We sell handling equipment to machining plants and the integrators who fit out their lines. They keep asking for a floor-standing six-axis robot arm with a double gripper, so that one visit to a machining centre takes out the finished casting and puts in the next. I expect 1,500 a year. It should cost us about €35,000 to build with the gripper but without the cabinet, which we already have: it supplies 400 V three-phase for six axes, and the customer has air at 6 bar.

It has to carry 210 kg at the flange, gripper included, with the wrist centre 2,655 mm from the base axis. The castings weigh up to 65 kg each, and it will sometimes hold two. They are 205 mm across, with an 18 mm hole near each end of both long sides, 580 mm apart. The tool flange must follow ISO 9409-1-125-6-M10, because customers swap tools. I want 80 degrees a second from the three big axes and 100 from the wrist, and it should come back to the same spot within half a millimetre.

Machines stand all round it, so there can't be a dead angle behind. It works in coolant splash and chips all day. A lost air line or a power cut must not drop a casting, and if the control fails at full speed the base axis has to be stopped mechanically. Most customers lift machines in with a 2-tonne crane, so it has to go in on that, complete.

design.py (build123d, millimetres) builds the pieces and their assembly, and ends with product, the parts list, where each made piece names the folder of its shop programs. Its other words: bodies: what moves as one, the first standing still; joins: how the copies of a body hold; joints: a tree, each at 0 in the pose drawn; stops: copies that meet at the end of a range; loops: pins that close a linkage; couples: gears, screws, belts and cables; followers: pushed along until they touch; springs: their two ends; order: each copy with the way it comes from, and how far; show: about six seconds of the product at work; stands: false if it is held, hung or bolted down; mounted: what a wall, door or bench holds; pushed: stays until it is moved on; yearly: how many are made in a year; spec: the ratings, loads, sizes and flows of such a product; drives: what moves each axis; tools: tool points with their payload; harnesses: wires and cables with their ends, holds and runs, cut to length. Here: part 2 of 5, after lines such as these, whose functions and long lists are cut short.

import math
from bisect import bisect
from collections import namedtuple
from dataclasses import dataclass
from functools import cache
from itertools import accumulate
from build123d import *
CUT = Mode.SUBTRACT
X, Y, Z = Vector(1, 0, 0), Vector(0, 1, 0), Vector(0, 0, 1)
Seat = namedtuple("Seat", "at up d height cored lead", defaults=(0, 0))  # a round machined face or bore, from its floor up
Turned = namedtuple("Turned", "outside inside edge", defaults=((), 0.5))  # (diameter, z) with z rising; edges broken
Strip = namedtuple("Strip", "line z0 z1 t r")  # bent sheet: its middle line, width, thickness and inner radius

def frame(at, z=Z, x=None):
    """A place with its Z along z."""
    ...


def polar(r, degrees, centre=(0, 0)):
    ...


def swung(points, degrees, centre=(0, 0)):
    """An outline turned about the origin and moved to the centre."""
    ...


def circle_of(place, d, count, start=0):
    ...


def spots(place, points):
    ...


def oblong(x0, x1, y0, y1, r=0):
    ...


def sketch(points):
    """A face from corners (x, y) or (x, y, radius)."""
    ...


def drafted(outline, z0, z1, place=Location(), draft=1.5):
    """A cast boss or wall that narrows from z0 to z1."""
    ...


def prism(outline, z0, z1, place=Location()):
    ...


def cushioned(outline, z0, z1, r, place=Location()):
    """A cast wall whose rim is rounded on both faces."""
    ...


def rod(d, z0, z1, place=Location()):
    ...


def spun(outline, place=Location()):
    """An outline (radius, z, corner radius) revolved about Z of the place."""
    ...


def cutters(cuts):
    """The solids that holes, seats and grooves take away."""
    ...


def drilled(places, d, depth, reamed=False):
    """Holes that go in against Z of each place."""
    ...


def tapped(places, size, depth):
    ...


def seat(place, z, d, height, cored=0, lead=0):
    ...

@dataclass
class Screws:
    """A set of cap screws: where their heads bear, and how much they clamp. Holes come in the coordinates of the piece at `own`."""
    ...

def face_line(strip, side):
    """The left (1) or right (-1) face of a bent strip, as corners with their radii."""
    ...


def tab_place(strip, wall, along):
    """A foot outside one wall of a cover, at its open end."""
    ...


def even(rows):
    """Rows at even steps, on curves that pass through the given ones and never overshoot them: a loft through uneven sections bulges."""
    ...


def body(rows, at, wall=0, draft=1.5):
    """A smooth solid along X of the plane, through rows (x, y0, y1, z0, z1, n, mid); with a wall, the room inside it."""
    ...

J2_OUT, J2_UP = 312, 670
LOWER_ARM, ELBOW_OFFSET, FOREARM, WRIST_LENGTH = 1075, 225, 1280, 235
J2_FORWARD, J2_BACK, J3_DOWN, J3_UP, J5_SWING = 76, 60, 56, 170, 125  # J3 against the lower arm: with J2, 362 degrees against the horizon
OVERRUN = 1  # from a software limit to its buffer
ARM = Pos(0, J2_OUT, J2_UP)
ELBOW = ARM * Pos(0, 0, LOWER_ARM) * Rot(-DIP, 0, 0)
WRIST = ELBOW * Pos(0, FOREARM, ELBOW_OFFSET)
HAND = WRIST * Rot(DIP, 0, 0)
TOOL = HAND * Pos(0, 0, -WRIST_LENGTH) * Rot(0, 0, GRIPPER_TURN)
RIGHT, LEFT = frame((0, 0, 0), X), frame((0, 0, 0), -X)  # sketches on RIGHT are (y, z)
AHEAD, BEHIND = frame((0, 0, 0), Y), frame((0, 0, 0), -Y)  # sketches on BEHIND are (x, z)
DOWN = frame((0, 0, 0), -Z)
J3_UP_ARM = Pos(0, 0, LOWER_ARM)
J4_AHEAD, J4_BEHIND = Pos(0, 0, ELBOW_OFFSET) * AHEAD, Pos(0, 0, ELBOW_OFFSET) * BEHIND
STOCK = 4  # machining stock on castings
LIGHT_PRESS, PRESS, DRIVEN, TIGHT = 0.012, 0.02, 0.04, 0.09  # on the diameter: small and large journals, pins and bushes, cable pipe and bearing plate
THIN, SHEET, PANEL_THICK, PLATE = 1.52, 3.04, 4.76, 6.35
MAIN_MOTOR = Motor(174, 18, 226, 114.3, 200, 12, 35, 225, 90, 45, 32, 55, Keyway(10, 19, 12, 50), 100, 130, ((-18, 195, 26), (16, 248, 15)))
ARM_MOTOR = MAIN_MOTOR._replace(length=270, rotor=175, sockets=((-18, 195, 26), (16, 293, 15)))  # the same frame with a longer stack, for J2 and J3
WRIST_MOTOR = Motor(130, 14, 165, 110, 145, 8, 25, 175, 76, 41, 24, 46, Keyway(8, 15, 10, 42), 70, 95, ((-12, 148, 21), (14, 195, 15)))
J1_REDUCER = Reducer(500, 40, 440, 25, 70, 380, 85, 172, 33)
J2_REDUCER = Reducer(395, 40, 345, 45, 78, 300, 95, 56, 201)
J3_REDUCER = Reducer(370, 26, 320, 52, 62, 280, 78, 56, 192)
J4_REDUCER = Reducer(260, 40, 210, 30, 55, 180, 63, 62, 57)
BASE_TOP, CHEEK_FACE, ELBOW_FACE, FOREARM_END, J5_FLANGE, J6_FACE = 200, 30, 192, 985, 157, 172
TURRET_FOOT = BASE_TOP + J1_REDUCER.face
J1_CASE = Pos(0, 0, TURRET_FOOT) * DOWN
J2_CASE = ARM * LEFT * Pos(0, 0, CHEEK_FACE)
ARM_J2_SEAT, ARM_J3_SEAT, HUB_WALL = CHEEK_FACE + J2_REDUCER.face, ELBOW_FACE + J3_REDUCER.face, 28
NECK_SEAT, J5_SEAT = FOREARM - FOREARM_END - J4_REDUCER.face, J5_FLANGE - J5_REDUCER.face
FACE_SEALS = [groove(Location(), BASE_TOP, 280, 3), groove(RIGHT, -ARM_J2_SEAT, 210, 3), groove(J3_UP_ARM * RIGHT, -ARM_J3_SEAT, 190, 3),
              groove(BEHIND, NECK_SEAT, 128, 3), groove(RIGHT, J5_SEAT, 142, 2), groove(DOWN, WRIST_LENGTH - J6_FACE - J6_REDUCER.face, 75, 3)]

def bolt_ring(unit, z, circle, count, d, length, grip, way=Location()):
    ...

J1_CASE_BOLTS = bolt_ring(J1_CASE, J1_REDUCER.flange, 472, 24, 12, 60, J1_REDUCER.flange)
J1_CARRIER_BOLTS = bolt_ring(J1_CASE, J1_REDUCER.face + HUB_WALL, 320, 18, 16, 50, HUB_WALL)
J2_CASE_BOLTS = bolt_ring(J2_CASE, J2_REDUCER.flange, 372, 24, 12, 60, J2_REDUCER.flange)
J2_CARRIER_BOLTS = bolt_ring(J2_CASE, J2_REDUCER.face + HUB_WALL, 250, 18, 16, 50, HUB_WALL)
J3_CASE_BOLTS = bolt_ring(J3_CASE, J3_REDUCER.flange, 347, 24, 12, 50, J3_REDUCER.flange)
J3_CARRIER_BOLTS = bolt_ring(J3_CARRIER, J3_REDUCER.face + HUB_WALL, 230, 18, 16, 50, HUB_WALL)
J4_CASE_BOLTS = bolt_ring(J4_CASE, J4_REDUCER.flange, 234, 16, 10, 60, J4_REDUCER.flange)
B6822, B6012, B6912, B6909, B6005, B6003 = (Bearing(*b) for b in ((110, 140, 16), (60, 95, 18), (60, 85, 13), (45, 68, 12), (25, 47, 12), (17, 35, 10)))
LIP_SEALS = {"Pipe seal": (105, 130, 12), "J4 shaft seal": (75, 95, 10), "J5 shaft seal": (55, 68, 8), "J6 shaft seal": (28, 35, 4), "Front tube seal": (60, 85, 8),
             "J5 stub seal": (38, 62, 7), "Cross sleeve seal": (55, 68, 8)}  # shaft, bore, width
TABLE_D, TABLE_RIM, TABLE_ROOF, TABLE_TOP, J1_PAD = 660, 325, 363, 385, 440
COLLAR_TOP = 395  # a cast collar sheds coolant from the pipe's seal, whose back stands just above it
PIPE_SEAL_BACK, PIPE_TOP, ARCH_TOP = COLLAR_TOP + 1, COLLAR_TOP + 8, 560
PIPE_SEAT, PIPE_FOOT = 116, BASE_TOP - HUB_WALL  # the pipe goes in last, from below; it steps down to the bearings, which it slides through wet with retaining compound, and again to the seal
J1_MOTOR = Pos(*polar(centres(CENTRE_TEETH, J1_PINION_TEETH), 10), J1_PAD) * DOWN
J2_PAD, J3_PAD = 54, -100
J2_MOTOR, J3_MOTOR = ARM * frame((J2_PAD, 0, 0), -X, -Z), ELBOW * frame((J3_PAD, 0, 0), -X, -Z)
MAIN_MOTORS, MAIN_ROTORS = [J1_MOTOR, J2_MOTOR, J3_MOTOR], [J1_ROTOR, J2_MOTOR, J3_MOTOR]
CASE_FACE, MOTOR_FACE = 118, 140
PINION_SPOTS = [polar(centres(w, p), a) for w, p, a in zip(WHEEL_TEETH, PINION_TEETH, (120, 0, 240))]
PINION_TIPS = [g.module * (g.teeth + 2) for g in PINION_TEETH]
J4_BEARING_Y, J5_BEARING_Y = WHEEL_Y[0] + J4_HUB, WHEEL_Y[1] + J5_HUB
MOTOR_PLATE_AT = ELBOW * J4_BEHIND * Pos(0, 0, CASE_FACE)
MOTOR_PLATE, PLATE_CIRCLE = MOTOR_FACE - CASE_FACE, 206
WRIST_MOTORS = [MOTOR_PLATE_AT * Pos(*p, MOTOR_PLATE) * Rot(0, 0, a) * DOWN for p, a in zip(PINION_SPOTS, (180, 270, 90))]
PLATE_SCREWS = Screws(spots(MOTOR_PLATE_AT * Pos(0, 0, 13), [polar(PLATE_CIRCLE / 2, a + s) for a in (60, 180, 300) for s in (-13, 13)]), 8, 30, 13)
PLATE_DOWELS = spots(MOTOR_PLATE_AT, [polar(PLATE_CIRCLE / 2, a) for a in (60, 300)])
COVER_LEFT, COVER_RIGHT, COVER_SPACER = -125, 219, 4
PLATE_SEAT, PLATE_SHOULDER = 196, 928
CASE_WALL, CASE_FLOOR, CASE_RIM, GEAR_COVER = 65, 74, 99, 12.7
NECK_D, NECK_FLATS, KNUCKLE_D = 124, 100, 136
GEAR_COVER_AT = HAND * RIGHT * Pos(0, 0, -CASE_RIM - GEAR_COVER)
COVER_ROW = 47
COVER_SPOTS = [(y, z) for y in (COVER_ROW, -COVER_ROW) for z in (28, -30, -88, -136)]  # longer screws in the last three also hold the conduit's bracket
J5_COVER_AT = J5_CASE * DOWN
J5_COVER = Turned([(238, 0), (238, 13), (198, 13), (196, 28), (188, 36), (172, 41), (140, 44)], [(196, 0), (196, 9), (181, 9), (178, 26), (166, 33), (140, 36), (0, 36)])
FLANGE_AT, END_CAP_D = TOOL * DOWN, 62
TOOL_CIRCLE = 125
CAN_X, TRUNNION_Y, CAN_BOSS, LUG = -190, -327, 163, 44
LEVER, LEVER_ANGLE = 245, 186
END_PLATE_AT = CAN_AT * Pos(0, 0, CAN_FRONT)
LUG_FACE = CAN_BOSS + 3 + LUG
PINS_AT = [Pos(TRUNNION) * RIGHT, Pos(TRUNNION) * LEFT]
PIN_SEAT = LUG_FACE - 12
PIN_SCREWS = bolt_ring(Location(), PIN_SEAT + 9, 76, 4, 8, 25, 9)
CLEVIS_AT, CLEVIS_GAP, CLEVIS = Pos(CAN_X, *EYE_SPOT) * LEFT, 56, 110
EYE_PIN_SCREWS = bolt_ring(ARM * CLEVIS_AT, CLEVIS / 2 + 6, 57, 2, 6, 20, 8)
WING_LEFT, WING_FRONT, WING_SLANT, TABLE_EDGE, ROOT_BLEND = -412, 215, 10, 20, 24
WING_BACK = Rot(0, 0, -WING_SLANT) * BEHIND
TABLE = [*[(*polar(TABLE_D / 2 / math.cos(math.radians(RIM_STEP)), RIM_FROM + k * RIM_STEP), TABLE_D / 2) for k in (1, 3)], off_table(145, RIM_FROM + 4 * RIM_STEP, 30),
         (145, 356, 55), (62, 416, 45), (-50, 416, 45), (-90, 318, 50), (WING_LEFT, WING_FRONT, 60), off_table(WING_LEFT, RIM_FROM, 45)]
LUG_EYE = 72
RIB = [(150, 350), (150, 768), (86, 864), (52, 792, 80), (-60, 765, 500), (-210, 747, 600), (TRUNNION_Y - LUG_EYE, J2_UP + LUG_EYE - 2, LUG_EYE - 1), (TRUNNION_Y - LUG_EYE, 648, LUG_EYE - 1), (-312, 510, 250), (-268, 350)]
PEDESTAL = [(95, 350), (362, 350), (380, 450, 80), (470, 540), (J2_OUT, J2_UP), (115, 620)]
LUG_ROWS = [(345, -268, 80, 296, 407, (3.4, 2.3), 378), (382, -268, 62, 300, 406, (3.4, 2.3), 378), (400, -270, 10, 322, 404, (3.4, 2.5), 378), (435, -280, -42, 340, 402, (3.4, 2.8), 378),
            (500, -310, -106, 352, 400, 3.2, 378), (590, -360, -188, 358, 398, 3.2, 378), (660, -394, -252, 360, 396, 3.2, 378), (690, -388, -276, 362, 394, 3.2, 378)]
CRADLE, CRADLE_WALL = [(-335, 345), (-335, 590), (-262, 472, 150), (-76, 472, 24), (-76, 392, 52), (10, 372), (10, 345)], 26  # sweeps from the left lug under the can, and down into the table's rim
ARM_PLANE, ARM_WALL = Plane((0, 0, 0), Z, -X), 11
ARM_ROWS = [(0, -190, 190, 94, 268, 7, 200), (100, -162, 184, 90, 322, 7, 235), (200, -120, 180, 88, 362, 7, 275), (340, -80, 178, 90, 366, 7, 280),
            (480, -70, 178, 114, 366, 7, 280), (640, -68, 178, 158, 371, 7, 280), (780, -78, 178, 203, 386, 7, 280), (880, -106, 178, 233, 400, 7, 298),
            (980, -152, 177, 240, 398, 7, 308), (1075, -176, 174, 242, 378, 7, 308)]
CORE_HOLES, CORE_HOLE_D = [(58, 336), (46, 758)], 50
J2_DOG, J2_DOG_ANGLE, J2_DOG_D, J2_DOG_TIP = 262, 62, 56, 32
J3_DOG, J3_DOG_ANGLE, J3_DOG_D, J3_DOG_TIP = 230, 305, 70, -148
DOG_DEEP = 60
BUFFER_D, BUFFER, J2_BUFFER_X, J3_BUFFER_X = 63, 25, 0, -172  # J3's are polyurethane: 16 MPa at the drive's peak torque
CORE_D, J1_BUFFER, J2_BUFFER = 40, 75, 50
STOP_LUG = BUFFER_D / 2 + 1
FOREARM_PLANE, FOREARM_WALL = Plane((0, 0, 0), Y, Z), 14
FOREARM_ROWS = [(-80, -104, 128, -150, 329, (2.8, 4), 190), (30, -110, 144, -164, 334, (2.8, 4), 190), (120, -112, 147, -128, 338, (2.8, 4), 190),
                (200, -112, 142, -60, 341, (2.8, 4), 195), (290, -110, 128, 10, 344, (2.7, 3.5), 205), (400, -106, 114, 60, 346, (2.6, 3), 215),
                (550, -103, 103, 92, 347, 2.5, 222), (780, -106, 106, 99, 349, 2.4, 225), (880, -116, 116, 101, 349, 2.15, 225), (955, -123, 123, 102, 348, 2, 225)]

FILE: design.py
MOTOR_POCKET, J3_MARK, HUB_RIBS = 138, 210, (198, 234)
DECK_TOP, DECK_FRONT, SEAM = 358, 322, 1.2
EQUIPMENT_PADS = [Pos(0, y, DECK_TOP + 4) for y in (780, 870)]


def buffer_face(r, near, angle, side, x, centre=(0, 0)):
    """Where a buffer stands that meets the dog at that angle about the joint; near: from there to the dog's middle."""
    return frame((x, *swung([(r, side * near)], angle, centre)[0]), Vector(0, *polar(-side, angle + 90)))


J2_STOPS = [(J2_DOG_ANGLE + J2_BACK + OVERRUN, 1), (J2_DOG_ANGLE - J2_FORWARD - OVERRUN, -1)]
J3_STOPS = [(J3_DOG_ANGLE + J3_DOWN + OVERRUN, 1), (J3_DOG_ANGLE - J3_UP - OVERRUN, -1)]
J2_NEAR, J3_NEAR = J2_DOG_D / 2 + J2_BUFFER, J3_DOG_D / 2 + BUFFER
J2_BUFFERS = [buffer_face(J2_DOG, J2_NEAR, a, s, J2_BUFFER_X, (J2_OUT, J2_UP)) for a, s in J2_STOPS]
J3_BUFFERS = [buffer_face(J3_DOG, J3_NEAR, a, s, J3_BUFFER_X) for a, s in J3_STOPS]

# ---------------------------------------------------------------- sizes: covers

TAB_LONG, TAB_WIDE, TAB_HOLE = 22, 28, 12
J1_COVER = Strip([(62, -187), (185, -187), (185, -68), (249, -68), (249, 123), (62, 123)], 452, 716, THIN, 3)
J1_COVER_NOTCH = (44, 54)  # wide and high, where the cables enter
J2_COVER = Strip([(140, -99), (140, 32), (0, 117), (-154, 24), (-154, -99)], 107, 373, THIN, 3)
J3_COVER = Strip([(-188, 4), (-178, -40), (-92, -40), (-92, -104), (77, -104), (118, -56), (118, 54), (68, 100), (-66, 100)], -88, 231, THIN, 3)
WRIST_COVER = [(COVER_RIGHT, 10), (COVER_RIGHT, 295), (58, 468), (-38, 468), (COVER_LEFT, 378), (COVER_LEFT, 76), (-62, 10)]
WRIST_HOOD = Strip([(COVER_RIGHT, 40), *WRIST_COVER[1:5], (COVER_LEFT, 110)], 124, 362, THIN, 3)
WRIST_PAN = Strip([(COVER_LEFT, 110), *WRIST_COVER[5:], WRIST_COVER[0], (COVER_RIGHT, 40)], 130, 362, THIN, 3)
WRIST_BACK = face_line(Strip(WRIST_COVER + WRIST_COVER[:2], 0, 0, THIN, 3), -1)[1:-1]
HOOD = Strip([(316, 503), (316, 528), (25, 528), (-35, 466), (-38, 440)], -100, 130, THIN, 3)
HOOD_FOOT = DECK_TOP + SHEET
HOOD_RIGHT = [*face_line(HOOD, -1), (-44, 394), (10, HOOD_FOOT), (48, HOOD_FOOT), (48, 436, 12), (72, 436, 12), (72, HOOD_FOOT), (218, HOOD_FOOT), (218, 424, 12), (262, 424, 12), (262, HOOD_FOOT), (DECK_FRONT, HOOD_FOOT)]
HOOD_LEFT = [*face_line(HOOD, -1), (-44, 394), (10, HOOD_FOOT), (95, HOOD_FOOT), (120, 450, 20), (200, 450, 20), (235, HOOD_FOOT), (DECK_FRONT, HOOD_FOOT)]
J2_COVER_AT, SIDE_AT, REAR_AT = ARM * RIGHT, ELBOW * RIGHT, ELBOW * BEHIND
J1_TABS = [tab_place(J1_COVER, *t) for t in ((0, 80), (2, 44), (4, 167))]
J2_TABS = [J2_COVER_AT * tab_place(J2_COVER, *t) for t in ((0, 25), (1, 141), (2, 24))]
J3_TABS = [SIDE_AT * tab_place(J3_COVER, *t) for t in ((2, 38), (3, 50), (3, 134), (7, 17))]
HOOD_TABS = [ELBOW * frame((x, y, HOOD_FOOT), Z, way) for x, y, way in ((HOOD.z0 - THIN, 50, -X), (HOOD.z0 - THIN, 290, -X), (HOOD.z1, 298, -X))]
TABS_AT = J1_TABS + J2_TABS + J3_TABS + HOOD_TABS
TAB_SCREW = Screws([Pos(TAB_HOLE, 0, SHEET)], 6, 12, SHEET)
POSTS_AT = spots(REAR_AT * Pos(0, 0, MOTOR_FACE), [(-104, ELBOW_OFFSET), (55, 64), (200, 35)])
POST_LONG = WRIST_HOOD.z1 - MOTOR_FACE
POST = Turned([(10, -18), (10, 0), (18, 0), (18, POST_LONG)], edge=0.8)
TOMMY_HOLE = drilled([frame((9, 0, POST_LONG - 24), X)], 6, 19)
POST_SCREW = Screws([Pos(0, 0, POST_LONG + THIN)], 6, 12, THIN)
COVER_SIDE_SCREWS = Screws([ELBOW * frame((x + s * THIN / 2, -131, z), X * s) for s, x, z in ((-1, COVER_LEFT, 350), (1, COVER_RIGHT, 56))], 6, 16, THIN + COVER_SPACER)
GUARD = Strip([(21.52, -262), (21.52, -205), (58, -205)], 420, 745, SHEET, 3)
GUARD_SCREWS = Screws([frame((20 + SHEET, -245, z), X) for z in (536, 700)], 6, 12, SHEET)
DECK_SIDE = 133
DECK = Strip([(DECK_SIDE, 135), (DECK_SIDE, DECK_TOP + SHEET / 2), (-126, DECK_TOP + SHEET / 2)], -DECK_FRONT, 20, SHEET, 3)
DECK_PADS = [(-55, 20), (55, 20), (-55, 290), (0, 230)]
DECK_SCREWS = Screws(spots(ELBOW * Pos(0, 0, HOOD_FOOT), DECK_PADS), 8, 20, SHEET)
APRON_SCREWS = Screws([ELBOW * frame((DECK_SIDE + SHEET / 2, y, z), X) for y, z in ((0, 156), (216, 176))], 6, 12, SHEET)
OUTRIGGER = Strip([(-35, HOOD_FOOT + PLATE / 2), (-140, HOOD_FOOT + PLATE / 2), polar(170, 200, (-140, HOOD_FOOT + PLATE / 2))], -212, -128, PLATE, 7)
OUTRIGGER_PADS = [(-55, 145), (-55, 195)]
OUTRIGGER_SCREWS = Screws(spots(ELBOW * Pos(0, 0, HOOD_FOOT + PLATE), OUTRIGGER_PADS), 8, 25, SHEET + PLATE)
ARM_PAD, CABLE_Y = 380, 90
DUCT = Strip([(-ARM_PAD - THIN / 2, CABLE_Y + 70), (-ARM_PAD - THIN / 2, CABLE_Y + 45), (-ARM_PAD - 46, CABLE_Y + 26), (-ARM_PAD - 46, CABLE_Y - 26),
              (-ARM_PAD - THIN / 2, CABLE_Y - 45), (-ARM_PAD - THIN / 2, CABLE_Y - 70)], 370, 630, THIN, 3)
DUCT_SCREWS = Screws([ARM * frame((-ARM_PAD - THIN, CABLE_Y + y, z), -X) for y in (-60, 60) for z in (400, 600)], 6, 12, THIN)

# ---------------------------------------------------------------- sizes: base panel

FOOT, FOOT_HIGH, BOX_BACK, BOX_FLOOR, BOX_SILL, BOX_TOP = 660, 40, 625, 14, 24, 190
# The J1 stop swings aside to allow a full turn, until it lies on a buffer
STOP_POST, STOP_BACK, STOP_NOSE, STOP_SWING, STOP_WIDE, STOP_THICK, STOP_BUFFER = 200, 575, 270, 17.5, 48, 50.8, 150
J1_DOG = oblong(-27, 27, 318, 402, 10)
STOP_AT = Pos(0, -STOP_BACK, STOP_POST)
STOP_FLANK = [(38, -38, 38), (38, 16, 38), (STOP_WIDE / 2, 50, 30), (STOP_WIDE / 2, STOP_NOSE, STOP_WIDE / 2)]
STOP_LEVER = STOP_FLANK + [(-x, y, r) for x, y, r in STOP_FLANK[::-1]]
PIVOT_SEAT, PIVOT_SUNK, PIVOT_BORE = 40, 56, 45
STOP_PIVOT = Turned([(PIVOT_SEAT + DRIVEN, -PIVOT_SUNK), (PIVOT_SEAT + DRIVEN, 0), (PIVOT_BORE - 0.2, 0), (PIVOT_BORE - 0.2, 52.2), (58, 52.2), (58, 60)], edge=1)  # 33 kN and 140 MPa while a tube folds
J1_BUFFERS = [STOP_AT * Rot(0, 0, s * STOP_SWING) * frame((-s * (STOP_WIDE / 2 + J1_BUFFER), STOP_BUFFER, STOP_THICK / 2), X * s, Z) for s in (-1, 1)]
EYEBOLTS_AT = [Rot(0, 0, a) * Pos(380, 0, FOOT_HIGH - 2) for a in range(45, 360, 90)]
ANCHORS = [(sx * a, sy * b) for sx in (-1, 1) for sy in (-1, 1) for a, b in ((295, 220), (220, 295))]
BOTTOM_D, BOTTOM_UP = 568, 9
BOTTOM_AT, BOTTOM = Pos(0, 0, BOTTOM_UP) * DOWN, oblong(-BOTTOM_D / 2, BOTTOM_D / 2, -BOTTOM_D / 2, BOTTOM_D / 2, BOTTOM_D / 2)
BOTTOM_SCREWS = bolt_ring(BOTTOM_AT, THIN, 548, 4, 6, 12, THIN)
# The panel is a drawer: it carries the harness's first clamp, and comes out with it on the slack of the J1 loops
GASKET, GASKET_FITTED = 2, 1.6
GASKET_AT, PANEL, MOUTH = BEHIND * Pos(0, 95, BOX_BACK), oblong(-168, 168, -88, 93, 12), oblong(-144, 144, -63, 67, 12)
PANEL_AT = GASKET_AT * Pos(0, 0, GASKET_FITTED)
PANEL_FACE = PANEL_AT * Pos(0, 0, PANEL_THICK)
PANEL_SCREWS = Screws(spots(PANEL_FACE, [(x, y) for x in (-156, -52, 52, 156) for y in (-76, 80)] + [(-156, 2), (156, 2)]), 6, 20, PANEL_THICK + GASKET_FITTED)
Inlet = namedtuple("Inlet", "at long pitch window")
INLETS = [Inlet(PANEL_FACE * Pos(-85, 44), 140, 130, 112), Inlet(PANEL_FACE * Pos(97, 44), 113, 103, 86)]  # bulkhead housings of sizes 24 B and 16 B, with room for their levers and a hand
INLET_FLANGE = 5.8  # with its gasket
INLET_SCREWS = [Screws(spots(i.at * Pos(0, 0, INLET_FLANGE), [(x * i.pitch / 2, y) for x in (-1, 1) for y in (-16, 16)]), 4, 10, INLET_FLANGE) for i in INLETS]
AIR_INLET_AT, BATTERY_AT = PANEL_FACE * Pos(-75, -35), PANEL_FACE * Pos(60, -44)
DRAWER = Strip([(PANEL_AT.position.Y + PLATE / 2, 92), (PANEL_AT.position.Y + PLATE / 2, 39), (200 - BOX_BACK, 39)], -41, 41, PLATE, 7)
DRAWER_SCREWS = Screws(spots(PANEL_FACE, [(-22, -13), (22, -13)]), 6, 12, PANEL_THICK)
BATTERY_CASE = oblong(-74, 74, -22, 22, 8)
BATTERY_SCREWS = Screws(spots(BATTERY_AT * Pos(0, 0, 5.5), [(x, y) for x in (-79, 79) for y in (-11, 11)]), 4, 10, 5.5)
CELL_SPOTS = [(36 * k - 54, 0) for k in range(4)]
# Earth: base, lower arm and panel, each on a bare spot under a toothed lock washer; the motors' frames earth turret and forearm
EARTH_SPOTS = [frame((-126, 35 - BOX_BACK, 48), -Y), ARM * frame((-ARM_PAD, CABLE_Y + 28, 500), -X), PANEL_AT * Pos(-108, -22) * DOWN]
LUG_THICK, LOCK_WASHER = 1, 0.7
EARTH_SCREWS = Screws([p * Pos(0, 0, LUG_THICK + LOCK_WASHER) for p in EARTH_SPOTS], 6, 12, LUG_THICK + LOCK_WASHER)

# ---------------------------------------------------------------- sizes: gripper

STATION, MODULE_OUT, JAW_STROKE = 297, 290, 25
SWIVEL_HIGH, BEAM_HIGH, BEAM_WIDE, CROSS_WIDE, CROSS_THICK, CROSS_SUNK = 33, 45, 180, 110, 20, 12
BEAM_AT = TOOL * Pos(0, 0, -SWIVEL_HIGH)
TOOL_SCREWS = bolt_ring(FLANGE_AT, 66, TOOL_CIRCLE, 6, 10, 80, 66)
# The disc between flange and beam is a rotary feed-through: air and signals cross J6 inside it, so the conduit follows J4 and J5 only
SWIVEL_D, SWIVEL_HUB, SWIVEL_FOOT, SWIVEL_REACH = 200, 160, 10, 135
STATOR_AT = HAND * Pos(0, 0, -WRIST_LENGTH)
STATOR_PORTS = [Pos(*polar(124, a), -1) for a in (219, 228)]  # cable, air
ROTOR_BLOCK = oblong(-30, 30, BEAM_WIDE / 2 + 1, 112, 3)
ROTOR_PORTS = [[frame((s * ROTOR_BLOCK[1][0], 102, z), X * s) for z in (-32, -47)] for s in (1, -1)]  # cable and air of each station
CROSSES_AT = spots(BEAM_AT * Pos(0, 0, CROSS_THICK - CROSS_SUNK), [(STATION, 0), (-STATION, 0)])
CROSS_SCREWS = Screws(spots(Location(), [(x, y) for x in (-32, 32) for y in (-65, 65)]), 10, 35, CROSS_THICK)
WINDOW_WIDE, WINDOW_ENDS = 40, (120, 226)
CROSS_WINDOWS = [swung(oblong(-WINDOW_WIDE / 2, WINDOW_WIDE / 2, *WINDOW_ENDS, WINDOW_WIDE / 2), a) for a in (0, 180)]
MODULE_LONG, MODULE_WIDE, MODULE_HIGH = 142, 104, 42
MODULES_ON_CROSS = [Rot(0, 0, a) * Pos(0, MODULE_OUT, -CROSS_THICK) for a in (0, 180)]
MODULES_AT = [c * m for c in CROSSES_AT for m in MODULES_ON_CROSS]
MODULE_SCREWS = Screws(spots(Pos(0, 0, CROSS_THICK), [(x, y) for x in (-38, 38) for y in (-20, 20)]), 8, 35, CROSS_THICK)
MODULE_PORTS, FITTING_HIGH = [(-63, -30), (63, -30)], 12
GUIDE_RODS, GUIDE_DOWN = [(20, 34), (16, -8.7)], 24  # diameter and place of a jaw's piston rod and rack; those of the two jaws pass each other
JAWS_AT = [m * Rot(0, 0, a) for m in MODULES_AT for a in (0, 180)]
JAW_IN, JAW_THICK, JAW_FOOT = MODULE_LONG / 2 + JAW_STROKE, 22, 59
JAW_PLATE_X, JAW_PLATE_WIDE, JAW_PLATE_THICK, REBATE, REBATE_PLAY = (54, 144), 70, 20, 2, 0.2  # a groove above takes the jaw, one below the finger
PLATE_ON_JAW = Pos(0, 0, REBATE - JAW_FOOT)
JAW_PLATE_SCREWS = Screws([PLATE_ON_JAW * frame((JAW_IN + JAW_THICK / 2, y, -JAW_PLATE_THICK), -Z) for y in (-23, 23)], 8, 30, JAW_PLATE_THICK - REBATE)
FINGER_THICK, FINGER_ARM, FINGER_IN, FINGER_OUT, FINGER_PAD, PIN_DOWN = 19.05, 22, 138, 164, 131, 203
FINGER = [(56, 0), (56, -FINGER_ARM, 4), (FINGER_IN, -FINGER_ARM, 10), (FINGER_IN, 24 - PIN_DOWN, 10), (FINGER_PAD, 16 - PIN_DOWN, 5), (FINGER_PAD, -21 - PIN_DOWN, 7),
          (172, -21 - PIN_DOWN, 20), (172, 12 - PIN_DOWN, 20), (FINGER_OUT, 24 - PIN_DOWN, 10), (FINGER_OUT, 0, 18)]
FINGER_TOP = JAW_FOOT + JAW_PLATE_THICK - 2 * REBATE
FINGER_ON_JAW = Pos(0, FINGER_THICK / 2, -FINGER_TOP) * BEHIND
FINGER_SCREWS = Screws([frame((x, 0, -FINGER_TOP - FINGER_ARM), -Z) for x in (68, 86)], 8, 35, FINGER_ARM)
GRIP_PIN_ON_FINGER = frame((FINGER_PAD, -PIN_DOWN, FINGER_THICK / 2), -X)
GRIP_PIN_SEAT = 12
GRIP_PIN = Turned([(GRIP_PIN_SEAT + DRIVEN, -18), (GRIP_PIN_SEAT + DRIVEN, 0), (28, 0), (28, 6), (16, 6), (16, 16), (10, 22)])  # enters a hole in the workpiece, which hangs on four pins and not by friction
VALVES_AT = spots(BEAM_AT, [(186, 0), (-186, 0)])
VALVE_SCREWS = Screws(spots(Pos(0, 0, 8), [(-45, -40), (45, -40)]), 6, 20, 8)
VALVE_PORTS, ELBOW_UP, ELBOW_REACH = [(-18, 17), (18, 17), (-18, -47), (18, -47)], 39, 16  # elbow fittings keep the hoses low, under the wrist
VALVE_MOUTHS = [frame((x, y, ELBOW_UP), Y if y > 0 else -Y) * Pos(0, 0, ELBOW_REACH) for x, y in VALVE_PORTS]
SENSOR_ON_MODULE = frame((0, -MODULE_WIDE / 2, -11), -Y)  # reads the pistons: jaws open, and pins home
JAW_SENSORS_AT = [m * SENSOR_ON_MODULE * Rot(0, 0, a) for m, a in zip(MODULES_AT, (180, 0, 0, 180))]
PART_SENSORS_AT = [BEAM_AT * frame((s * (STATION + CROSS_WIDE / 2), 0, -33), X * s, -Y) for s in (1, -1)]  # each looks down at its station's workpiece
SENSOR_HIGH = 14
SENSOR_SCREWS = Screws(spots(Pos(0, 0, SENSOR_HIGH), [(-18, 0), (18, 0)]), 4, 25, SENSOR_HIGH)
# The conduit ends on a bent wing behind the gear case, whose leg keeps the feed-through's stator from turning
TAIL_X, TAIL_BEND, TAIL_LEG, TAIL_WING = -CASE_RIM - GEAR_COVER - PLATE / 2, -68, 24, 84
TAIL = Strip([polar(44, 295, (TAIL_X, TAIL_BEND)), (TAIL_X, TAIL_BEND), (TAIL_X, TAIL_LEG / 2 - COVER_ROW)], -WRIST_LENGTH - 20, -16, PLATE, 7)
TAIL_BACK = -COVER_ROW - TAIL_LEG / 2
TAIL_SCREWS = Screws([GEAR_COVER_AT * Pos(*p, -PLATE) * DOWN for p in COVER_SPOTS[-3:]], 6, 30, GEAR_COVER + PLATE)

# ---------------------------------------------------------------- sizes: cable clamps and dress pack

CLAMP_HIGH, CLAMP_WIDE, CLAMP_LONG = 50, 82, 28
SMALL_CLAMP_HIGH, SMALL_CLAMP_WIDE = 34, 60
CLAMP_SCREWS = Screws(spots(Pos(0, 0, 8), [(0, -34), (0, 34)]), 6, 16, 8)
SMALL_CLAMP_SCREWS = Screws(spots(Pos(0, 0, 8), [(0, -23), (0, 23)]), 6, 16, 8)


def on_strip(own, strip, back, side):
    """A clamp's place on the last leg of a bracket."""
    a, b = (Vector(*p, (strip.z0 + strip.z1) / 2) for p in strip.line[-2:])
    way = (b - a).normalized()
    return own * frame(b - way * back + Z.cross(way) * (side * strip.t / 2), Z.cross(way) * side, way)


POST_FACE = -378
CLAMPS_AT = [on_strip(RIGHT, DRAWER, 18, 1), frame((-175, 0, TABLE_TOP), Z, -X), frame((POST_FACE, 150, 470), -X, Vector(0, *polar(1, 45))),
             ARM * frame((-ARM_PAD, CABLE_Y, 330), -X, Z), ARM * frame((-ARM_PAD - 14, CABLE_Y, 670), (-0.966, 0, -0.259), (-0.259, 0, 0.966)) * Rot(0, 0, 22),
             on_strip(REAR_AT, OUTRIGGER, 18, -1), MOTOR_PLATE_AT * frame((-49, 167, MOTOR_PLATE / 2), Y, Z)]
SMALL_CLAMP_AT, RIB_CLAMP_AT = frame((-140, -175, TABLE_TOP), Z, -Y), frame((20, 82, 515), X)
CONDUIT_PAD = frame((105, 780, 310), X + Z, Y) * Rot(0, -14, 0)  # leans outward, so that the loop lifts off the wrist
CONDUIT_CLAMPS_AT = [ELBOW * frame((56, 300, HOOD_FOOT), Z, Y), ELBOW * CONDUIT_PAD, on_strip(HAND, TAIL._replace(line=TAIL.line[::-1], z0=TAIL.z1 - TAIL_WING), 18, -1)]
DISTRIBUTOR_AT = ELBOW * Pos(0, 0, HOOD_FOOT)
DISTRIBUTOR_SCREWS = Screws(spots(DISTRIBUTOR_AT * Pos(0, 0, 8), [(95, 31), (88, 250)]), 6, 16, 8)
SWITCH_AT, REGULATOR_AT = (ELBOW * frame((DECK_SIDE + SHEET / 2, y, z), X, Y) for y, z in ((104, 220), (280, 160)))
SIDE_SCREWS = Screws(spots(Pos(0, 0, 5), [(-34, 0), (34, 0)]), 4, 10, 5)
SWITCH_SCREWS = Screws(spots(SWITCH_AT * Pos(0, 0, 5), [(0, -47), (0, 47)]), 4, 10, 5)
CLINCH = {4: (5.4, 7.9, 2), 6: (8.7, 11, 4)}  # nuts behind the deck: shank, body, height
DECK_NUTS = {d: [p * DOWN for s in sets for p in s.seen(Location(), -s.grip - SHEET)]
             for d, sets in ((6, (DISTRIBUTOR_SCREWS, TAB_SCREW.on(*HOOD_TABS), CLAMP_SCREWS.on(CONDUIT_CLAMPS_AT[0]))), (4, (SWITCH_SCREWS, SIDE_SCREWS.on(REGULATOR_AT))))}

# Grease goes in on one side of each bath and out on the other, through or across its reducer: J1, J2, J3, elbow gearbox, J4, wrist body with J5, gear case with J6; and the balancer rod
TURRET_NIPPLES = [Pos(-150, 90, TABLE_TOP), ARM * frame((48, 0, -135), X)]
FOREARM_NIPPLES = [frame((-106, -92, -92), X), frame((-130, 946, ELBOW_OFFSET), -X)]
PLATE_NIPPLES = [Pos(-76, 0, MOTOR_PLATE)]
WRIST_NIPPLES = [frame((NECK_D / 2 + 1, -140, 0), X)]
GEAR_COVER_NIPPLES = [Pos(23, -28) * DOWN]
BUSH_NIPPLES = [frame((0, -50, 19.5), -Y)]
BASE_PLUGS = [frame((-216, 0, 188), -X)]
J2_POCKET, J3_POCKET = ARM_J2_SEAT + HUB_WALL + STOCK, ARM_J3_SEAT + HUB_WALL + STOCK
LOWER_ARM_PLUGS = [frame((-J2_POCKET, 0, 70), -X), frame((-J3_POCKET, 45, LOWER_ARM + 45), -X)]
PLATE_PLUGS = [Pos(*polar(76, 60), MOTOR_PLATE)]
J5_COVER_PLUGS = [Pos(0, 0, J5_COVER.outside[-1][1])]
TILTING_PLUGS = [Pos(0, 78, -128.2)]
WRIST_PLUGS = [BEHIND * Rot(0, 0, 60) * frame((106, 0, 223), X)]
NECK_PLUG, NECK_PLUG_D = Pos(0, -125, NECK_FLATS / 2), 25
PLUGS_AT = [own * p for own, places in ((Location(), BASE_PLUGS), (ARM, LOWER_ARM_PLUGS), (MOTOR_PLATE_AT, PLATE_PLUGS), (J5_COVER_AT, J5_COVER_PLUGS), (HAND, TILTING_PLUGS), (WRIST, WRIST_PLUGS)) for p in places]
NIPPLES_AT = [own * p for own, places in ((Location(), TURRET_NIPPLES), (ELBOW, FOREARM_NIPPLES), (MOTOR_PLATE_AT, PLATE_NIPPLES), (WRIST, WRIST_NIPPLES), (GEAR_COVER_AT, GEAR_COVER_NIPPLES),
                                          (END_PLATE_AT, BUSH_NIPPLES)) for p in places]


def grease_port(places, depth):
    return [h._replace(depth=depth) for h in tapped(places, 10, 12)]


def on_rim(joint, r, degrees, z):
    return joint * Rot(0, 0, degrees) * frame((r, 0, z), X)


def zero_hole(joint, r, degrees, z):
    """For mastering: each joint has one in both its links, and a gauge with two pins enters them only at the joint's zero"""
    return drilled([on_rim(joint, r, degrees, z)], 6, 8, True)


def motor_bolts(motor):
    return Screws(circle_of(Pos(0, 0, -motor.flange) * DOWN, motor.circle, 4, 45), motor.bolt, motor.bolt_length, motor.flange)


def socket_places(motor, at, swivels):
    """The power and the encoder socket on a motor's +Y flat; at a swivel of 0 the mouth (X) looks toward the flange."""
    return [at * frame((x, motor.square / 2, -z), Y, Z) * Rot(0, 0, a) for (x, z, _), a in zip(motor.sockets, swivels)]


SOCKETS_AT = [socket_places(m, at, s) for m, at, s in zip([MAIN_MOTOR] + [ARM_MOTOR] * 2 + [WRIST_MOTOR] * 3, MAIN_MOTORS + WRIST_MOTORS, ((0, 0), (0, 0), (-90, -90), (0, 0), (-50, -65), (55, 60)))]


# ---------------------------------------------------------------- castings: the skin, the cored room, the machined seats, the holes


def machined(skin, room, seats, holes):
    with BuildPart() as casting:
        add(skin)
        add(room, mode=CUT)
        large = [s for s in seats if isinstance(s, Seat) and s.d > 30]
        for cutter in cutters(large):
            add(cutter, mode=CUT)
        if small := [s for s in seats if s not in large]:
            add(cutters(small), mode=CUT)
        add(cutters(holes), mode=CUT)
    return casting.part


@cache
def base_skin():
    """Square foot, cone and connector box"""
    h = FOOT / 2
    with BuildPart() as skin:
        add(drafted([p for a in range(0, 360, 90) for p in swung([(h, h - 60, 15), (h - 60, h, 15)], a)], -STOCK, FOOT_HIGH))
        add(spun([(0, 30), (305, 30), (305, FOOT_HIGH), (282, FOOT_HIGH, 20), (218, 165, 30), (214, BASE_TOP + 8 + STOCK), (0, BASE_TOP + 8 + STOCK)]))
        add(prism([(-174, -STOCK), (174, -STOCK), (170, BOX_TOP, 12), (-170, BOX_TOP, 12)], 100, BOX_BACK + STOCK, BEHIND))
        add(spun([(0, -30), (43, -30), (42, STOCK), (0, STOCK)], STOP_AT))
        for p in J1_BUFFERS:  # each stop lug runs down the box's side as a buttress
            foot = -p.position.Z - STOCK
            add(prism([(foot, 0), (STOP_LUG, 0, 3), (STOP_LUG, -30, 10), (-40, -88, 40), (foot, -91)], -27, 27, p * BEHIND))
    return skin.part

@cache
def base_room():
    with BuildPart() as room:
        add(spun([(0, -20), (262, -20), (262, 36, 30), (196, 168, 14), (54, 168, 3), (54, BASE_TOP + STOCK), (186, BASE_TOP + STOCK), (186, 230), (0, 230)]))
        add(spun([(72, 210), (74, 183, 5), (132, 183, 5), (134, 210)]))  # grease sump under the carrier
        add(prism(oblong(-159, 159, BOX_SILL, 166, 12), 130, 310, BEHIND))
        add(prism(oblong(-159, 159, BOX_FLOOR, 166, 12), 300, BOX_BACK - 22, BEHIND))
        add(prism(oblong(-125, 125, 150, BOX_TOP - BOX_FLOOR, 10), 245, 400, BEHIND))  # the roof stays thick only under the stop
        add(prism(oblong(-40, 14, -40, 14, 6), -22, 0, EARTH_SPOTS[0]), mode=CUT)
        add(prism(MOUTH, -30, 20, GASKET_AT))
        add(spun([(0, -80), (30, -80, 12), (38, -20), (0, -20)], STOP_AT), mode=CUT)  # keeps the pivot's hole blind
    return room.part


BASE_SEATS = [seat(Location(), BASE_TOP + 8, 436, STOCK, 366), seat(Location(), BASE_TOP, J1_REDUCER.carrier, 8, 106, 1), seat(Location(), 166, PIPE_SEAT, 34, 106, 1),
              seat(DOWN, -PIPE_FOOT, 126, STOCK + 1, 106), seat(STOP_AT, 0, 90, STOCK + 1), *J1_CARRIER_BOLTS.sunk(STOCK + 1), FACE_SEALS[0]]
BOTTOM_SEAT = seat(BOTTOM_AT, 0, BOTTOM_D + 2, BOTTOM_UP, 520)
ANCHOR_SPOTS, ANCHOR_HOLES = [seat(Pos(*p), FOOT_HIGH - 2, 46, 3, 22) for p in ANCHORS], drilled(spots(Pos(0, 0, FOOT_HIGH), ANCHORS), 24, FOOT_HIGH + STOCK + 1)
EYEBOLT_SPOTS = [seat(p, 0, 44, 3) for p in EYEBOLTS_AT]
DRAINS = drilled([frame((s * FOOT / 2, 0, 17), X * s) for s in (-1, 1)], 10, 72)  # under the box's sill: what runs down the cable pipe leaves here
BASE_HOLES = [*J1_CARRIER_BOLTS.clear(), *PANEL_SCREWS.tapped(), *drilled([STOP_AT], PIVOT_SEAT, PIVOT_SUNK + 3, True), *tapped(EARTH_SPOTS[:1], 6, 14), *BOTTOM_SCREWS.tapped(),
              *tapped(EYEBOLTS_AT, 20, FOOT_HIGH + 3), *tapped(J1_BUFFERS, 10, 18), *DRAINS, *grease_port(BASE_PLUGS, 84), *zero_hole(Location(), 216, 0, 192)]


def make_base():
    with BuildPart() as base:
        add(machined(base_skin(), base_room(), [*BASE_SEATS, BOTTOM_SEAT, *ANCHOR_SPOTS, *EYEBOLT_SPOTS], BASE_HOLES + ANCHOR_HOLES))
        split(bisect_by=Plane.XY)
        split(bisect_by=Plane(GASKET_AT), keep=Keep.BOTTOM)
    return base.part


def boss(place, d, depth):
    return rod(d, -depth, 0, place)


def grown(outline, by):
    (x0, y0, r), _, (x1, y1, _), _ = outline
    return oblong(x0 - by, x1 + by, y0 - by, y1 + by, r + by)


def dog(r, wide):
    return oblong(r - DOG_DEEP / 2, r + DOG_DEEP / 2, -wide / 2, wide / 2, 7)


def stop_lug(r0, r1, near, angle, side, centre=(0, 0), heel=75, edge=4):
    return swung([(r0, side * near), (r1, side * near, edge), (r1, side * (near + 30), 2.5 * edge), (r0, side * (near + heel))], angle, centre)


# The pads of the J2 and J3 motors have an ear round each bolt's thread, faced with the pad
EAR_D = 2 * MAIN_MOTOR.bolt
J2_EARS, J3_EARS = (circle_of(at * DOWN, MAIN_MOTOR.circle, 4, 45) for at in (J2_MOTOR, ELBOW.inverse() * J3_MOTOR))


def ears(places):
    return [rod(EAR_D, -8, STOCK, p) for p in places]


def ear_seats(places):
    return [seat(p, 0, EAR_D + 4, STOCK + 1) for p in places]


TRANSPORT_PAD = WING_BACK * Pos(-138, 0, TABLE_D / 2 + 2)
TRANSPORT_SPOTS = [TRANSPORT_PAD * Pos(0, z) for z in (384, 426)] + [on_rim(ARM * RIGHT, r, a, 12) for r, a in ((215, 10), (254, -54))]


def rooted(wall, r=ROOT_BLEND):
    """A wall with the blend in which it rises from the turret's table."""
    floor = TABLE_TOP - 0.5
    both = wall.fuse(prism(oblong(-600, 600, -600, 600), TABLE_RIM, floor)).clean()
    foot = [e for e in both.edges().filter_by(Plane.XY) if abs(e.center().Z - floor) < 0.01 and e.length < 1000]
    box = Compound(foot).bounding_box()
    return both.fillet(r, foot).cut(prism(oblong(-700, 700, -700, 700), 0, floor + 0.2).cut(prism(oblong(box.min.X - r - 1, box.max.X + r + 1, box.min.Y - r - 1, box.max.Y + r + 1, r), TABLE_ROOF + 8, TABLE_TOP)))


@cache
def turret_skin():
    lug_in, lug_out = CAN_X + LUG_FACE - LUG, CAN_X + LUG_FACE
    with BuildPart() as skin:
        # Table with its rounded edge, and the ring that takes the J1 reducer
        add(drafted(TABLE, TABLE_RIM, TABLE_TOP))
        fillet(skin.edges().group_by(Axis.Z)[-1], TABLE_EDGE)
        add(spun([(0, TURRET_FOOT - STOCK), (256, TURRET_FOOT - STOCK), (260, TABLE_RIM, 8), (275, TABLE_RIM), (275, 340), (0, 340)]))
        add(rod(226, 370, J1_PAD + STOCK, Pos(J1_MOTOR.position.X, J1_MOTOR.position.Y)) & prism(oblong(67, 245, -63, 118), 370, 450))
        add(spun([(0, 380), (88, 380), (74, COLLAR_TOP, 4), (0, COLLAR_TOP)]))
        # J2 cheek with its motor pad, eyebrow, pedestal and buttresses
        add(spun([(0, -CHEEK_FACE - STOCK), (215, -CHEEK_FACE - STOCK), (214, 48, 22), (108, 48), (107, J2_PAD + STOCK), (0, J2_PAD + STOCK)], ARM * RIGHT))
        add(ears(J2_EARS))
        add(spun([(122, 40), (168, 40), (168, 47.5), (148, 47.5, 19), (148, J2_COVER.z0 - 1, 6), (122, J2_COVER.z0 - 1, 4)], ARM * RIGHT) & prism([(0, 0), polar(300, 28), (0, 300), polar(300, 140)], 30, 120, ARM * RIGHT))
        add(rooted(cushioned(PEDESTAL, -26, 40, 18, RIGHT), 20))
        for y in (190, 300):
            add(cushioned([(20, 368), (132, 368), (122, 392, 25), (66, 420, 70), (42, 520), (20, 520)], -y - 26, -y, 10, BEHIND))
        # Rib to the right trunnion, left lug with its eye and cradle, cable post, stop lugs
        add(rooted(cushioned(RIB, lug_in, lug_out, 18, RIGHT)))
        add(body(LUG_ROWS, ARM_PLANE))
        add(spun([(0, LUG_FACE - LUG), (LUG_EYE, LUG_FACE - LUG, 18), (LUG_EYE, LUG_FACE, 18), (0, LUG_FACE)], PINS_AT[1] * Rot(0, 0, -90)))
        add(cushioned(CRADLE, TABLE_D / 2 - 5 - CRADLE_WALL, TABLE_D / 2 - 5, 11, WING_BACK))
        add(cushioned([(62, 368), (215, 368), (200, 400, 40), (200, 468, 30), (148, 520, 30), (98, 520, 22), (98, 400, 40)], POST_FACE, POST_FACE + 26, 8, RIGHT))
        for angle, side in J2_STOPS:
            add(cushioned(stop_lug(90, J2_DOG + STOP_LUG, J2_NEAR, angle, side, (J2_OUT, J2_UP), 112, 6), J2_BUFFER_X - 29, J2_BUFFER_X + 29, 4.5, RIGHT))
        # J1 dog with its flared root; curb, side pad and the pad for a transport bracket on the table
        add([drafted(J1_DOG, TABLE_RIM + 5, STOP_POST + 3), drafted(grown(J1_DOG, 10), TABLE_RIM + 1, TABLE_RIM - 35, draft=20)])
        add(spun([(210, 380), (214, 400, 5), (234, 400, 8), (252, 380)]) & prism([(0, 0), polar(400, 283), polar(400, 345)], 370, 410))
        add([drafted(oblong(236, 296, -105, 110, 12), TABLE_TOP - 5, 398, draft=10), cushioned(oblong(-22, 22, 358, 452, 21), -42, 0, 5, TRANSPORT_PAD)])
        add([boss(p * Pos(TAB_HOLE, 0), 24, 80) for p in J1_TABS] + [boss(p * Pos(TAB_HOLE + 2, 0), 20, 65) for p in J2_TABS] + [boss(TRANSPORT_SPOTS[-1], 32, 45)])
    return skin.part


@cache
def turret_room():
    with BuildPart() as room:
        add(spun([(0, 260), (216, 260), (216, TABLE_ROOF, 12), (61, TABLE_ROOF), (61, 402), (0, 402)]))
        add(spun([(0, 340), (62, 340), (62, 415), (53, 424), (53, 460), (0, 460)], Pos(J1_MOTOR.position.X, J1_MOTOR.position.Y)))
        add(prism([(-60, COLLAR_TOP), (60, COLLAR_TOP), (60, ARCH_TOP, 55), (-60, ARCH_TOP, 55)], -36, 32, RIGHT))  # the harness rises in this arch, whose feet stop the seal
        add(spun([(0, -50), (168.5, -50), (168.5, 24, 6), (53, 24), (53, 80), (0, 80)], ARM * RIGHT))
        add(prism([(-228, 465, 25), (-95, 465, 25), (-70, ARCH_TOP + 25, 40), (80, ARCH_TOP + 25, 25), (80, 768, 25), (-60, 733, 200), (-228, 716, 25)], -40, 0, RIGHT))  # lightens the rib
        add(prism([(-390, -95, 12), (-352, -125, 20), (-352, -250, 20), (-125, -290, 8), (-275, -110, 200), (-275, 100, 200), (-120, 286, 8), (-390, 199, 38)], 300, TABLE_ROOF))  # the wing, solid under the lug
        add(spun(oblong(269, 315, 280, TABLE_ROOF + 2, 8)) & prism(oblong(-105, 400, -400, 235), 300, 400))  # and the table's rim
        add([prism(oblong(-8, 22, 272, 316, 14), 300, 435), prism(oblong(-14, 16, 285, 370, 14), 348, 400)])  # lightens the pedestal
        add(prism([(-250, TABLE_TOP), (-180, TABLE_TOP), (-180, 440, 25), (-250, 440, 25)], -52, 48, RIGHT))
    return room.part


def motor_seats(at, faced):
    return [seat(at * DOWN, 0, faced, STOCK + 1, 104), seat(at * DOWN, -8, MAIN_MOTOR.spigot, 8, 104, 1)]


TURRET_SEATS = [seat(J1_CASE, 0, 518, STOCK + 1, 430), seat(J1_CASE, -27, J1_REDUCER.pilot, 27, 430, 1), seat(DOWN, -PIPE_SEAL_BACK, LIP_SEALS["Pipe seal"][1], PIPE_SEAL_BACK - TABLE_ROOF + 2, 118),
                seat(J2_CASE, 0, 434, STOCK + 1, 335), seat(J2_CASE, -47, J2_REDUCER.pilot, 47, 335, 1), *motor_seats(J1_MOTOR, 230), *motor_seats(J2_MOTOR, 218), *ear_seats(J2_EARS),
                *[s for p in PINS_AT for s in (seat(p, PIN_SEAT, 100, 13), seat(p, CAN_BOSS + 2, 50, PIN_SEAT - CAN_BOSS - 2, 0, 1))]]
TURRET_HOLES = [*J1_CASE_BOLTS.tapped(), *J2_CASE_BOLTS.tapped(), *motor_bolts(MAIN_MOTOR).on(J1_MOTOR, J2_MOTOR).tapped(), *PIN_SCREWS.on(*PINS_AT).tapped(),
                *TAB_SCREW.on(*J1_TABS, *J2_TABS).tapped(), *CLAMP_SCREWS.on(*CLAMPS_AT[1:3]).tapped(), *SMALL_CLAMP_SCREWS.on(SMALL_CLAMP_AT, RIB_CLAMP_AT).tapped(),
                *GUARD_SCREWS.tapped(), *tapped(J2_BUFFERS, 10, 18), *tapped(TURRET_NIPPLES, 10, 27), *tapped(TRANSPORT_SPOTS, 16, 26),
                *zero_hole(Location(), 259, 0, 305), *zero_hole(ARM * RIGHT, 215, 0, -12)]


def make_turret():
    return machined(turret_skin(), turret_room(), TURRET_SEATS, TURRET_HOLES)


ARM_PADS = CLAMP_SCREWS.on(*CLAMPS_AT[3:5]).seen(ARM, -8) + DUCT_SCREWS.seen(ARM, -THIN) + [ARM.inverse() * EARTH_SPOTS[1]]


@cache
def lower_arm_skin():
    with BuildPart() as skin:
        add(body(ARM_ROWS, ARM_PLANE))
        add(spun([(0, 85), (202, 85, 4), (198, 276, 22), (0, 276)], LEFT * Rot(0, 0, 90)))
        add(spun([(0, 233), (187, 233, 3), (186, 385, 22), (0, 385)], J3_UP_ARM * LEFT * Rot(0, 0, -90)))
        # Clevis of the balancer rod, stop dogs, pads for the cable clamps and the duct
        for x in (CAN_X - CLEVIS / 2, CAN_X + CLEVIS_GAP / 2):
            add(prism(swung([(150, -105), (LEVER + 48, -31, 47), (LEVER + 48, 31, 47), (150, 105)], LEVER_ANGLE), x, x + (CLEVIS - CLEVIS_GAP) / 2, RIGHT))
        add(prism(swung(dog(J2_DOG, J2_DOG_D), J2_DOG_ANGLE), -115, J2_DOG_TIP, RIGHT))
        add(drafted(swung(grown(dog(J2_DOG, J2_DOG_D), 20), J2_DOG_ANGLE), -105, -40, RIGHT, 18))
        add(prism(swung(dog(J3_DOG, J3_DOG_D), J3_DOG_ANGLE), -275, J3_DOG_TIP, J3_UP_ARM * RIGHT))
        add([boss(p, 24, 32) for p in ARM_PADS])
    return skin.part


@cache
def lower_arm_room():
    with BuildPart() as room:
        add(body(ARM_ROWS, ARM_PLANE, ARM_WALL))
        add([rod(400, 50, 420, LEFT * Rot(0, 0, 90)), rod(364, 200, 420, J3_UP_ARM * LEFT * Rot(0, 0, -90))], mode=CUT)
        # A rib behind each stop dog spreads its blow over the wall
        add([prism(swung(oblong(J2_DOG - 12, J2_DOG + 12, -90, 300), J2_DOG_ANGLE), -185, -80, RIGHT),
             prism(swung(oblong(J3_DOG - 8, J3_DOG + 8, -270, 90), J3_DOG_ANGLE, (0, LOWER_ARM)), -300, -180, RIGHT)], mode=CUT)
        # Bolt pockets from the left, reducer recesses with their grease sumps from the right, and the windows that carry the core
        add(spun([(0, J2_POCKET), (181, J2_POCKET, 20), (186, 420), (0, 420)], LEFT * Rot(0, 0, 90)))
        add(spun([(0, J3_POCKET), (160, J3_POCKET, 16), (163, 420), (0, 420)], J3_UP_ARM * LEFT * Rot(0, 0, -90)))
        add(spun([(0, 70), (180, 70), (179, 119, 3), (146, 119), (146, ARM_J2_SEAT - STOCK), (100, ARM_J2_SEAT - STOCK), (96, ARM_J2_SEAT + 5, 4), (0, ARM_J2_SEAT + 5)], LEFT))
        add(spun([(0, 220), (167, 220), (166, 264, 3), (136, 264), (136, ARM_J3_SEAT - STOCK), (90, ARM_J3_SEAT - STOCK), (86, ARM_J3_SEAT + 5, 4), (0, ARM_J3_SEAT + 5)], J3_UP_ARM * LEFT))
        add([prism(oblong(-270, -185, -50, 90, 30), 140, 230), prism(oblong(-352, -320, -10, 80, 15), 870, 950)])
        add([rod(CORE_HOLE_D, -260, -60, RIGHT * Pos(*p)) for p in CORE_HOLES])
    return room.part


LOWER_ARM_SEATS = [seat(RIGHT, -ARM_J2_SEAT, J2_REDUCER.carrier, 6, 0, 1), seat(J3_UP_ARM * RIGHT, -ARM_J3_SEAT, J3_REDUCER.carrier, 6, 0, 1),
                   *J2_CARRIER_BOLTS.sunk(STOCK + 1, ARM), *J3_CARRIER_BOLTS.sunk(STOCK + 1, ARM), seat(CLEVIS_AT, CLEVIS / 2 - 2, 74, 3), *FACE_SEALS[1:3]]
LOWER_ARM_HOLES = [*J2_CARRIER_BOLTS.clear(ARM), *J3_CARRIER_BOLTS.clear(ARM), *drilled([CLEVIS_AT * Pos(0, 0, CLEVIS / 2 - 2)], 40, CLEVIS, True),
                   *EYE_PIN_SCREWS.tapped(ARM), *tapped(ARM_PADS, 6, 14), *grease_port(LOWER_ARM_PLUGS, 30), *zero_hole(RIGHT, 202, 0, -102), *zero_hole(J3_UP_ARM * RIGHT, 187, J3_MARK, -248)]


def make_lower_arm():
    return machined(lower_arm_skin(), lower_arm_room(), LOWER_ARM_SEATS, LOWER_ARM_HOLES)


def motor_pocket(wall=0):
    """The J3 motor's bay under the forearm, open to the rear and to the right."""
    r = MOTOR_POCKET + wall
    return prism([(-250, r), (r, r, r - 20), (r, -r, r - 20), (wall + 8, -r), (wall + 8, -250), (-250, -250)], -106 - wall, 200, RIGHT)


@cache
def forearm_skin():
    with BuildPart() as skin:
        add(body(FOREARM_ROWS, FOREARM_PLANE))
        add(motor_pocket(), mode=CUT)
        # J3 hub with its motor pad, gearbox with three pinion bosses, J4 flange
        add(spun([(0, -ELBOW_FACE - STOCK), (190, -ELBOW_FACE - STOCK), (190, -152, 4), (180, -146), (177, -124, 16), (150, -106, 10), (108, -106), (107, J3_PAD + STOCK), (0, J3_PAD + STOCK)], RIGHT * Rot(0, 0, 225)))
        add(ears(J3_EARS))
        add(prism(oblong(-200, -114, 0, 200), -127.5, 0, RIGHT), mode=CUT)
        add(spun([(0, 20), (100, 20), (102, 84, 5), (114, 88, 5), (114, CASE_FACE + STOCK), (0, CASE_FACE + STOCK)], J4_BEHIND))
        for spot, tip, front in zip(PINION_SPOTS, PINION_TIPS, (30, 30, 82)):
            add(spun([(0, front), (tip / 2 + 13, front, 9), (tip / 2 + 13, CASE_FACE + STOCK), (0, CASE_FACE + STOCK)], J4_BEHIND * Pos(*spot)))
        add(spun([(0, 69), (26, 69, 6), (37, 84), (0, 84)], J4_BEHIND * Pos(*PINION_SPOTS[2])))
        add(spun([(0, 935), (112, 935), (129, 948, 6), (129, FOREARM_END + STOCK), (0, FOREARM_END + STOCK)], J4_AHEAD * Rot(0, 0, 90)))
        # Ribs on the hub, the seam along both flanks, pads for the user's equipment
        add([prism([(140, -186), (193, -186, 2), (193, -150, 6), (183, -118, 10), (150, -108)], -6, 6, RIGHT * Rot(0, 0, a) * BEHIND) for a in HUB_RIBS])
        flanks = [r for r in even(FOREARM_ROWS) if r[0] > DECK_FRONT]
        add(prism([(SEAM - r[1], r[0]) for r in flanks] + [(-SEAM - r[2], r[0]) for r in flanks[::-1]], ELBOW_OFFSET + 1, ELBOW_OFFSET + 5))
        add([spun([(0, -22), (19, -22), (15.3, -1.5), (13.8, 0), (0, 0)], p * Rot(0, 0, 90)) for p in EQUIPMENT_PADS])
        # Stop lugs, zero mark, deck pads, conduit pad, cover bosses
        for angle, side in J3_STOPS:
            add(prism(stop_lug(150, J3_DOG + STOP_LUG, J3_NEAR, angle, side), 2 - ELBOW_FACE, -132, RIGHT))
            add(prism(stop_lug(J3_DOG - STOP_LUG, J3_DOG + STOP_LUG, J3_NEAR, angle, side, heel=50), J3_BUFFER_X - BUFFER_D / 2, 2 - ELBOW_FACE, RIGHT))
        add(prism(swung(oblong(180, 195, -14, 14, 3), J3_MARK), 2 - ELBOW_FACE, -156, RIGHT))
        add([boss(Pos(*p, DECK_TOP), 20, 44) for p in DECK_PADS + OUTRIGGER_PADS])
        add([boss(p, 22, 32) for p in APRON_SCREWS.seen(ELBOW, -SHEET)])
        add([Solid.extrude(sketch(oblong(-16, 16, -42, 42, 8)).moved(CONDUIT_PAD), way) for way in (X * -48, (X + Z) * -36)])  # its foot holds the lower screw's thread
        add([boss(p, 20, 26) for p in TAB_SCREW.on(*J3_TABS).seen(ELBOW, -SHEET) + FOREARM_NIPPLES[1:]])
    return skin.part


@cache
def forearm_room():
    with BuildPart() as room:
        add(body(FOREARM_ROWS, FOREARM_PLANE, FOREARM_WALL))
        add(prism([(-4, 153), (100, 153, 60), (154, 90, 60), (154, -200), (920, -200), (920, 400), (-4, 400)], -200, 200, RIGHT), mode=Mode.INTERSECT)
        add(rod(116, -10, 4, J4_AHEAD), mode=CUT)
        add(spun([(0, -140), (91, -140), (91, -41), (86, -36), (43.5, -36), (43.5, -8), (42, -8), (42, 910), (93, 910), (94, 942), (101, 952), (101, 1010), (0, 1010)], J4_AHEAD * Rot(0, 0, 90)))
        for spot, tip, front in zip(PINION_SPOTS, PINION_TIPS, (40, 40, 90)):
            add(spun([(0, front), (tip / 2 + 2, front), (tip / 2 + 4, front + 2), (tip / 2 + 4, 140), (0, 140)], J4_BEHIND * Pos(*spot)))
        add(spun([(0, 76), (20, 76), (32, 92), (0, 92)], J4_BEHIND * Pos(*PINION_SPOTS[2])))
        add(spun([(0, -215), (156, -215), (156, -137), (112, -137), (100, -130), (53, -130), (53, -80), (0, -80)], RIGHT))
    return room.part


FOREARM_SEATS = [seat(LEFT, ELBOW_FACE, 384, STOCK + 1, 310), seat(LEFT, ELBOW_FACE - 54, J3_REDUCER.pilot, 54, 310, 1), *motor_seats(ELBOW.inverse() * J3_MOTOR, 218), *ear_seats(J3_EARS),
                 seat(J4_AHEAD, FOREARM_END, 266, STOCK + 1, 184), seat(J4_AHEAD, FOREARM_END - 32, J4_REDUCER.pilot, 32, 196, 1), seat(J4_AHEAD, PLATE_SHOULDER, PLATE_SEAT, FOREARM_END - 32 - PLATE_SHOULDER, 184),
                 seat(J4_BEHIND, CASE_FACE, 232, STOCK + 1, 168), *[seat(J4_BEHIND * Pos(*p), CASE_FACE, tip + 30, STOCK + 1, tip + 6) for p, tip in zip(PINION_SPOTS, PINION_TIPS)],
                 seat(J4_BEHIND, -J4_BEARING_Y - B6012.width, B6012.d, 31, 84, 1)]
FOREARM_HOLES = [*J3_CASE_BOLTS.tapped(ELBOW), *J4_CASE_BOLTS.tapped(ELBOW), *motor_bolts(MAIN_MOTOR).on(J3_MOTOR).tapped(ELBOW), *PLATE_SCREWS.tapped(ELBOW),
                 *drilled([ELBOW.inverse() * p for p in PLATE_DOWELS], 10, 14, True), *DECK_SCREWS.tapped(ELBOW), *OUTRIGGER_SCREWS.tapped(ELBOW),
                 *TAB_SCREW.on(*J3_TABS).tapped(ELBOW), *CLAMP_SCREWS.on(CONDUIT_PAD).tapped(), *tapped(J3_BUFFERS, 10, 18), *grease_port(FOREARM_NIPPLES, 36),
                 *APRON_SCREWS.tapped(ELBOW), *tapped(EQUIPMENT_PADS, 10, 16), *zero_hole(RIGHT, 195, J3_MARK, -173), *zero_hole(J4_AHEAD, 129, -90, 970)]


def make_forearm():
    return machined(forearm_skin(), forearm_room(), FOREARM_SEATS, FOREARM_HOLES)


@cache
def wrist_body_skin():
    with BuildPart() as skin:
        add(spun([(0, 20), (NECK_D / 2 - 2, 20), (NECK_D / 2, 209.2, 5), (106, 210.2, 6), (106, NECK_SEAT + 5), (0, NECK_SEAT + 5)], BEHIND))
        # Scallops that let the J6 housing swing 125 degrees
        for side in (1, -1):
            add(prism([(0, side * NECK_FLATS / 2), (-186, side * NECK_FLATS / 2, 20), (-204, side * 68), (0, side * 68)], -70, 70, RIGHT), mode=CUT)
        add(spun([(0, -J5_SEAT), (21, -J5_SEAT), (KNUCKLE_D / 2, 1.2 - J5_SEAT, 14), (KNUCKLE_D / 2, 28, 6), (82, 42, 4), (82, J5_SEAT + 4), (0, J5_SEAT + 4)], RIGHT * Rot(0, 0, 45)))
        add([boss(p, 20, 8) for p in WRIST_NIPPLES])
    return skin.part
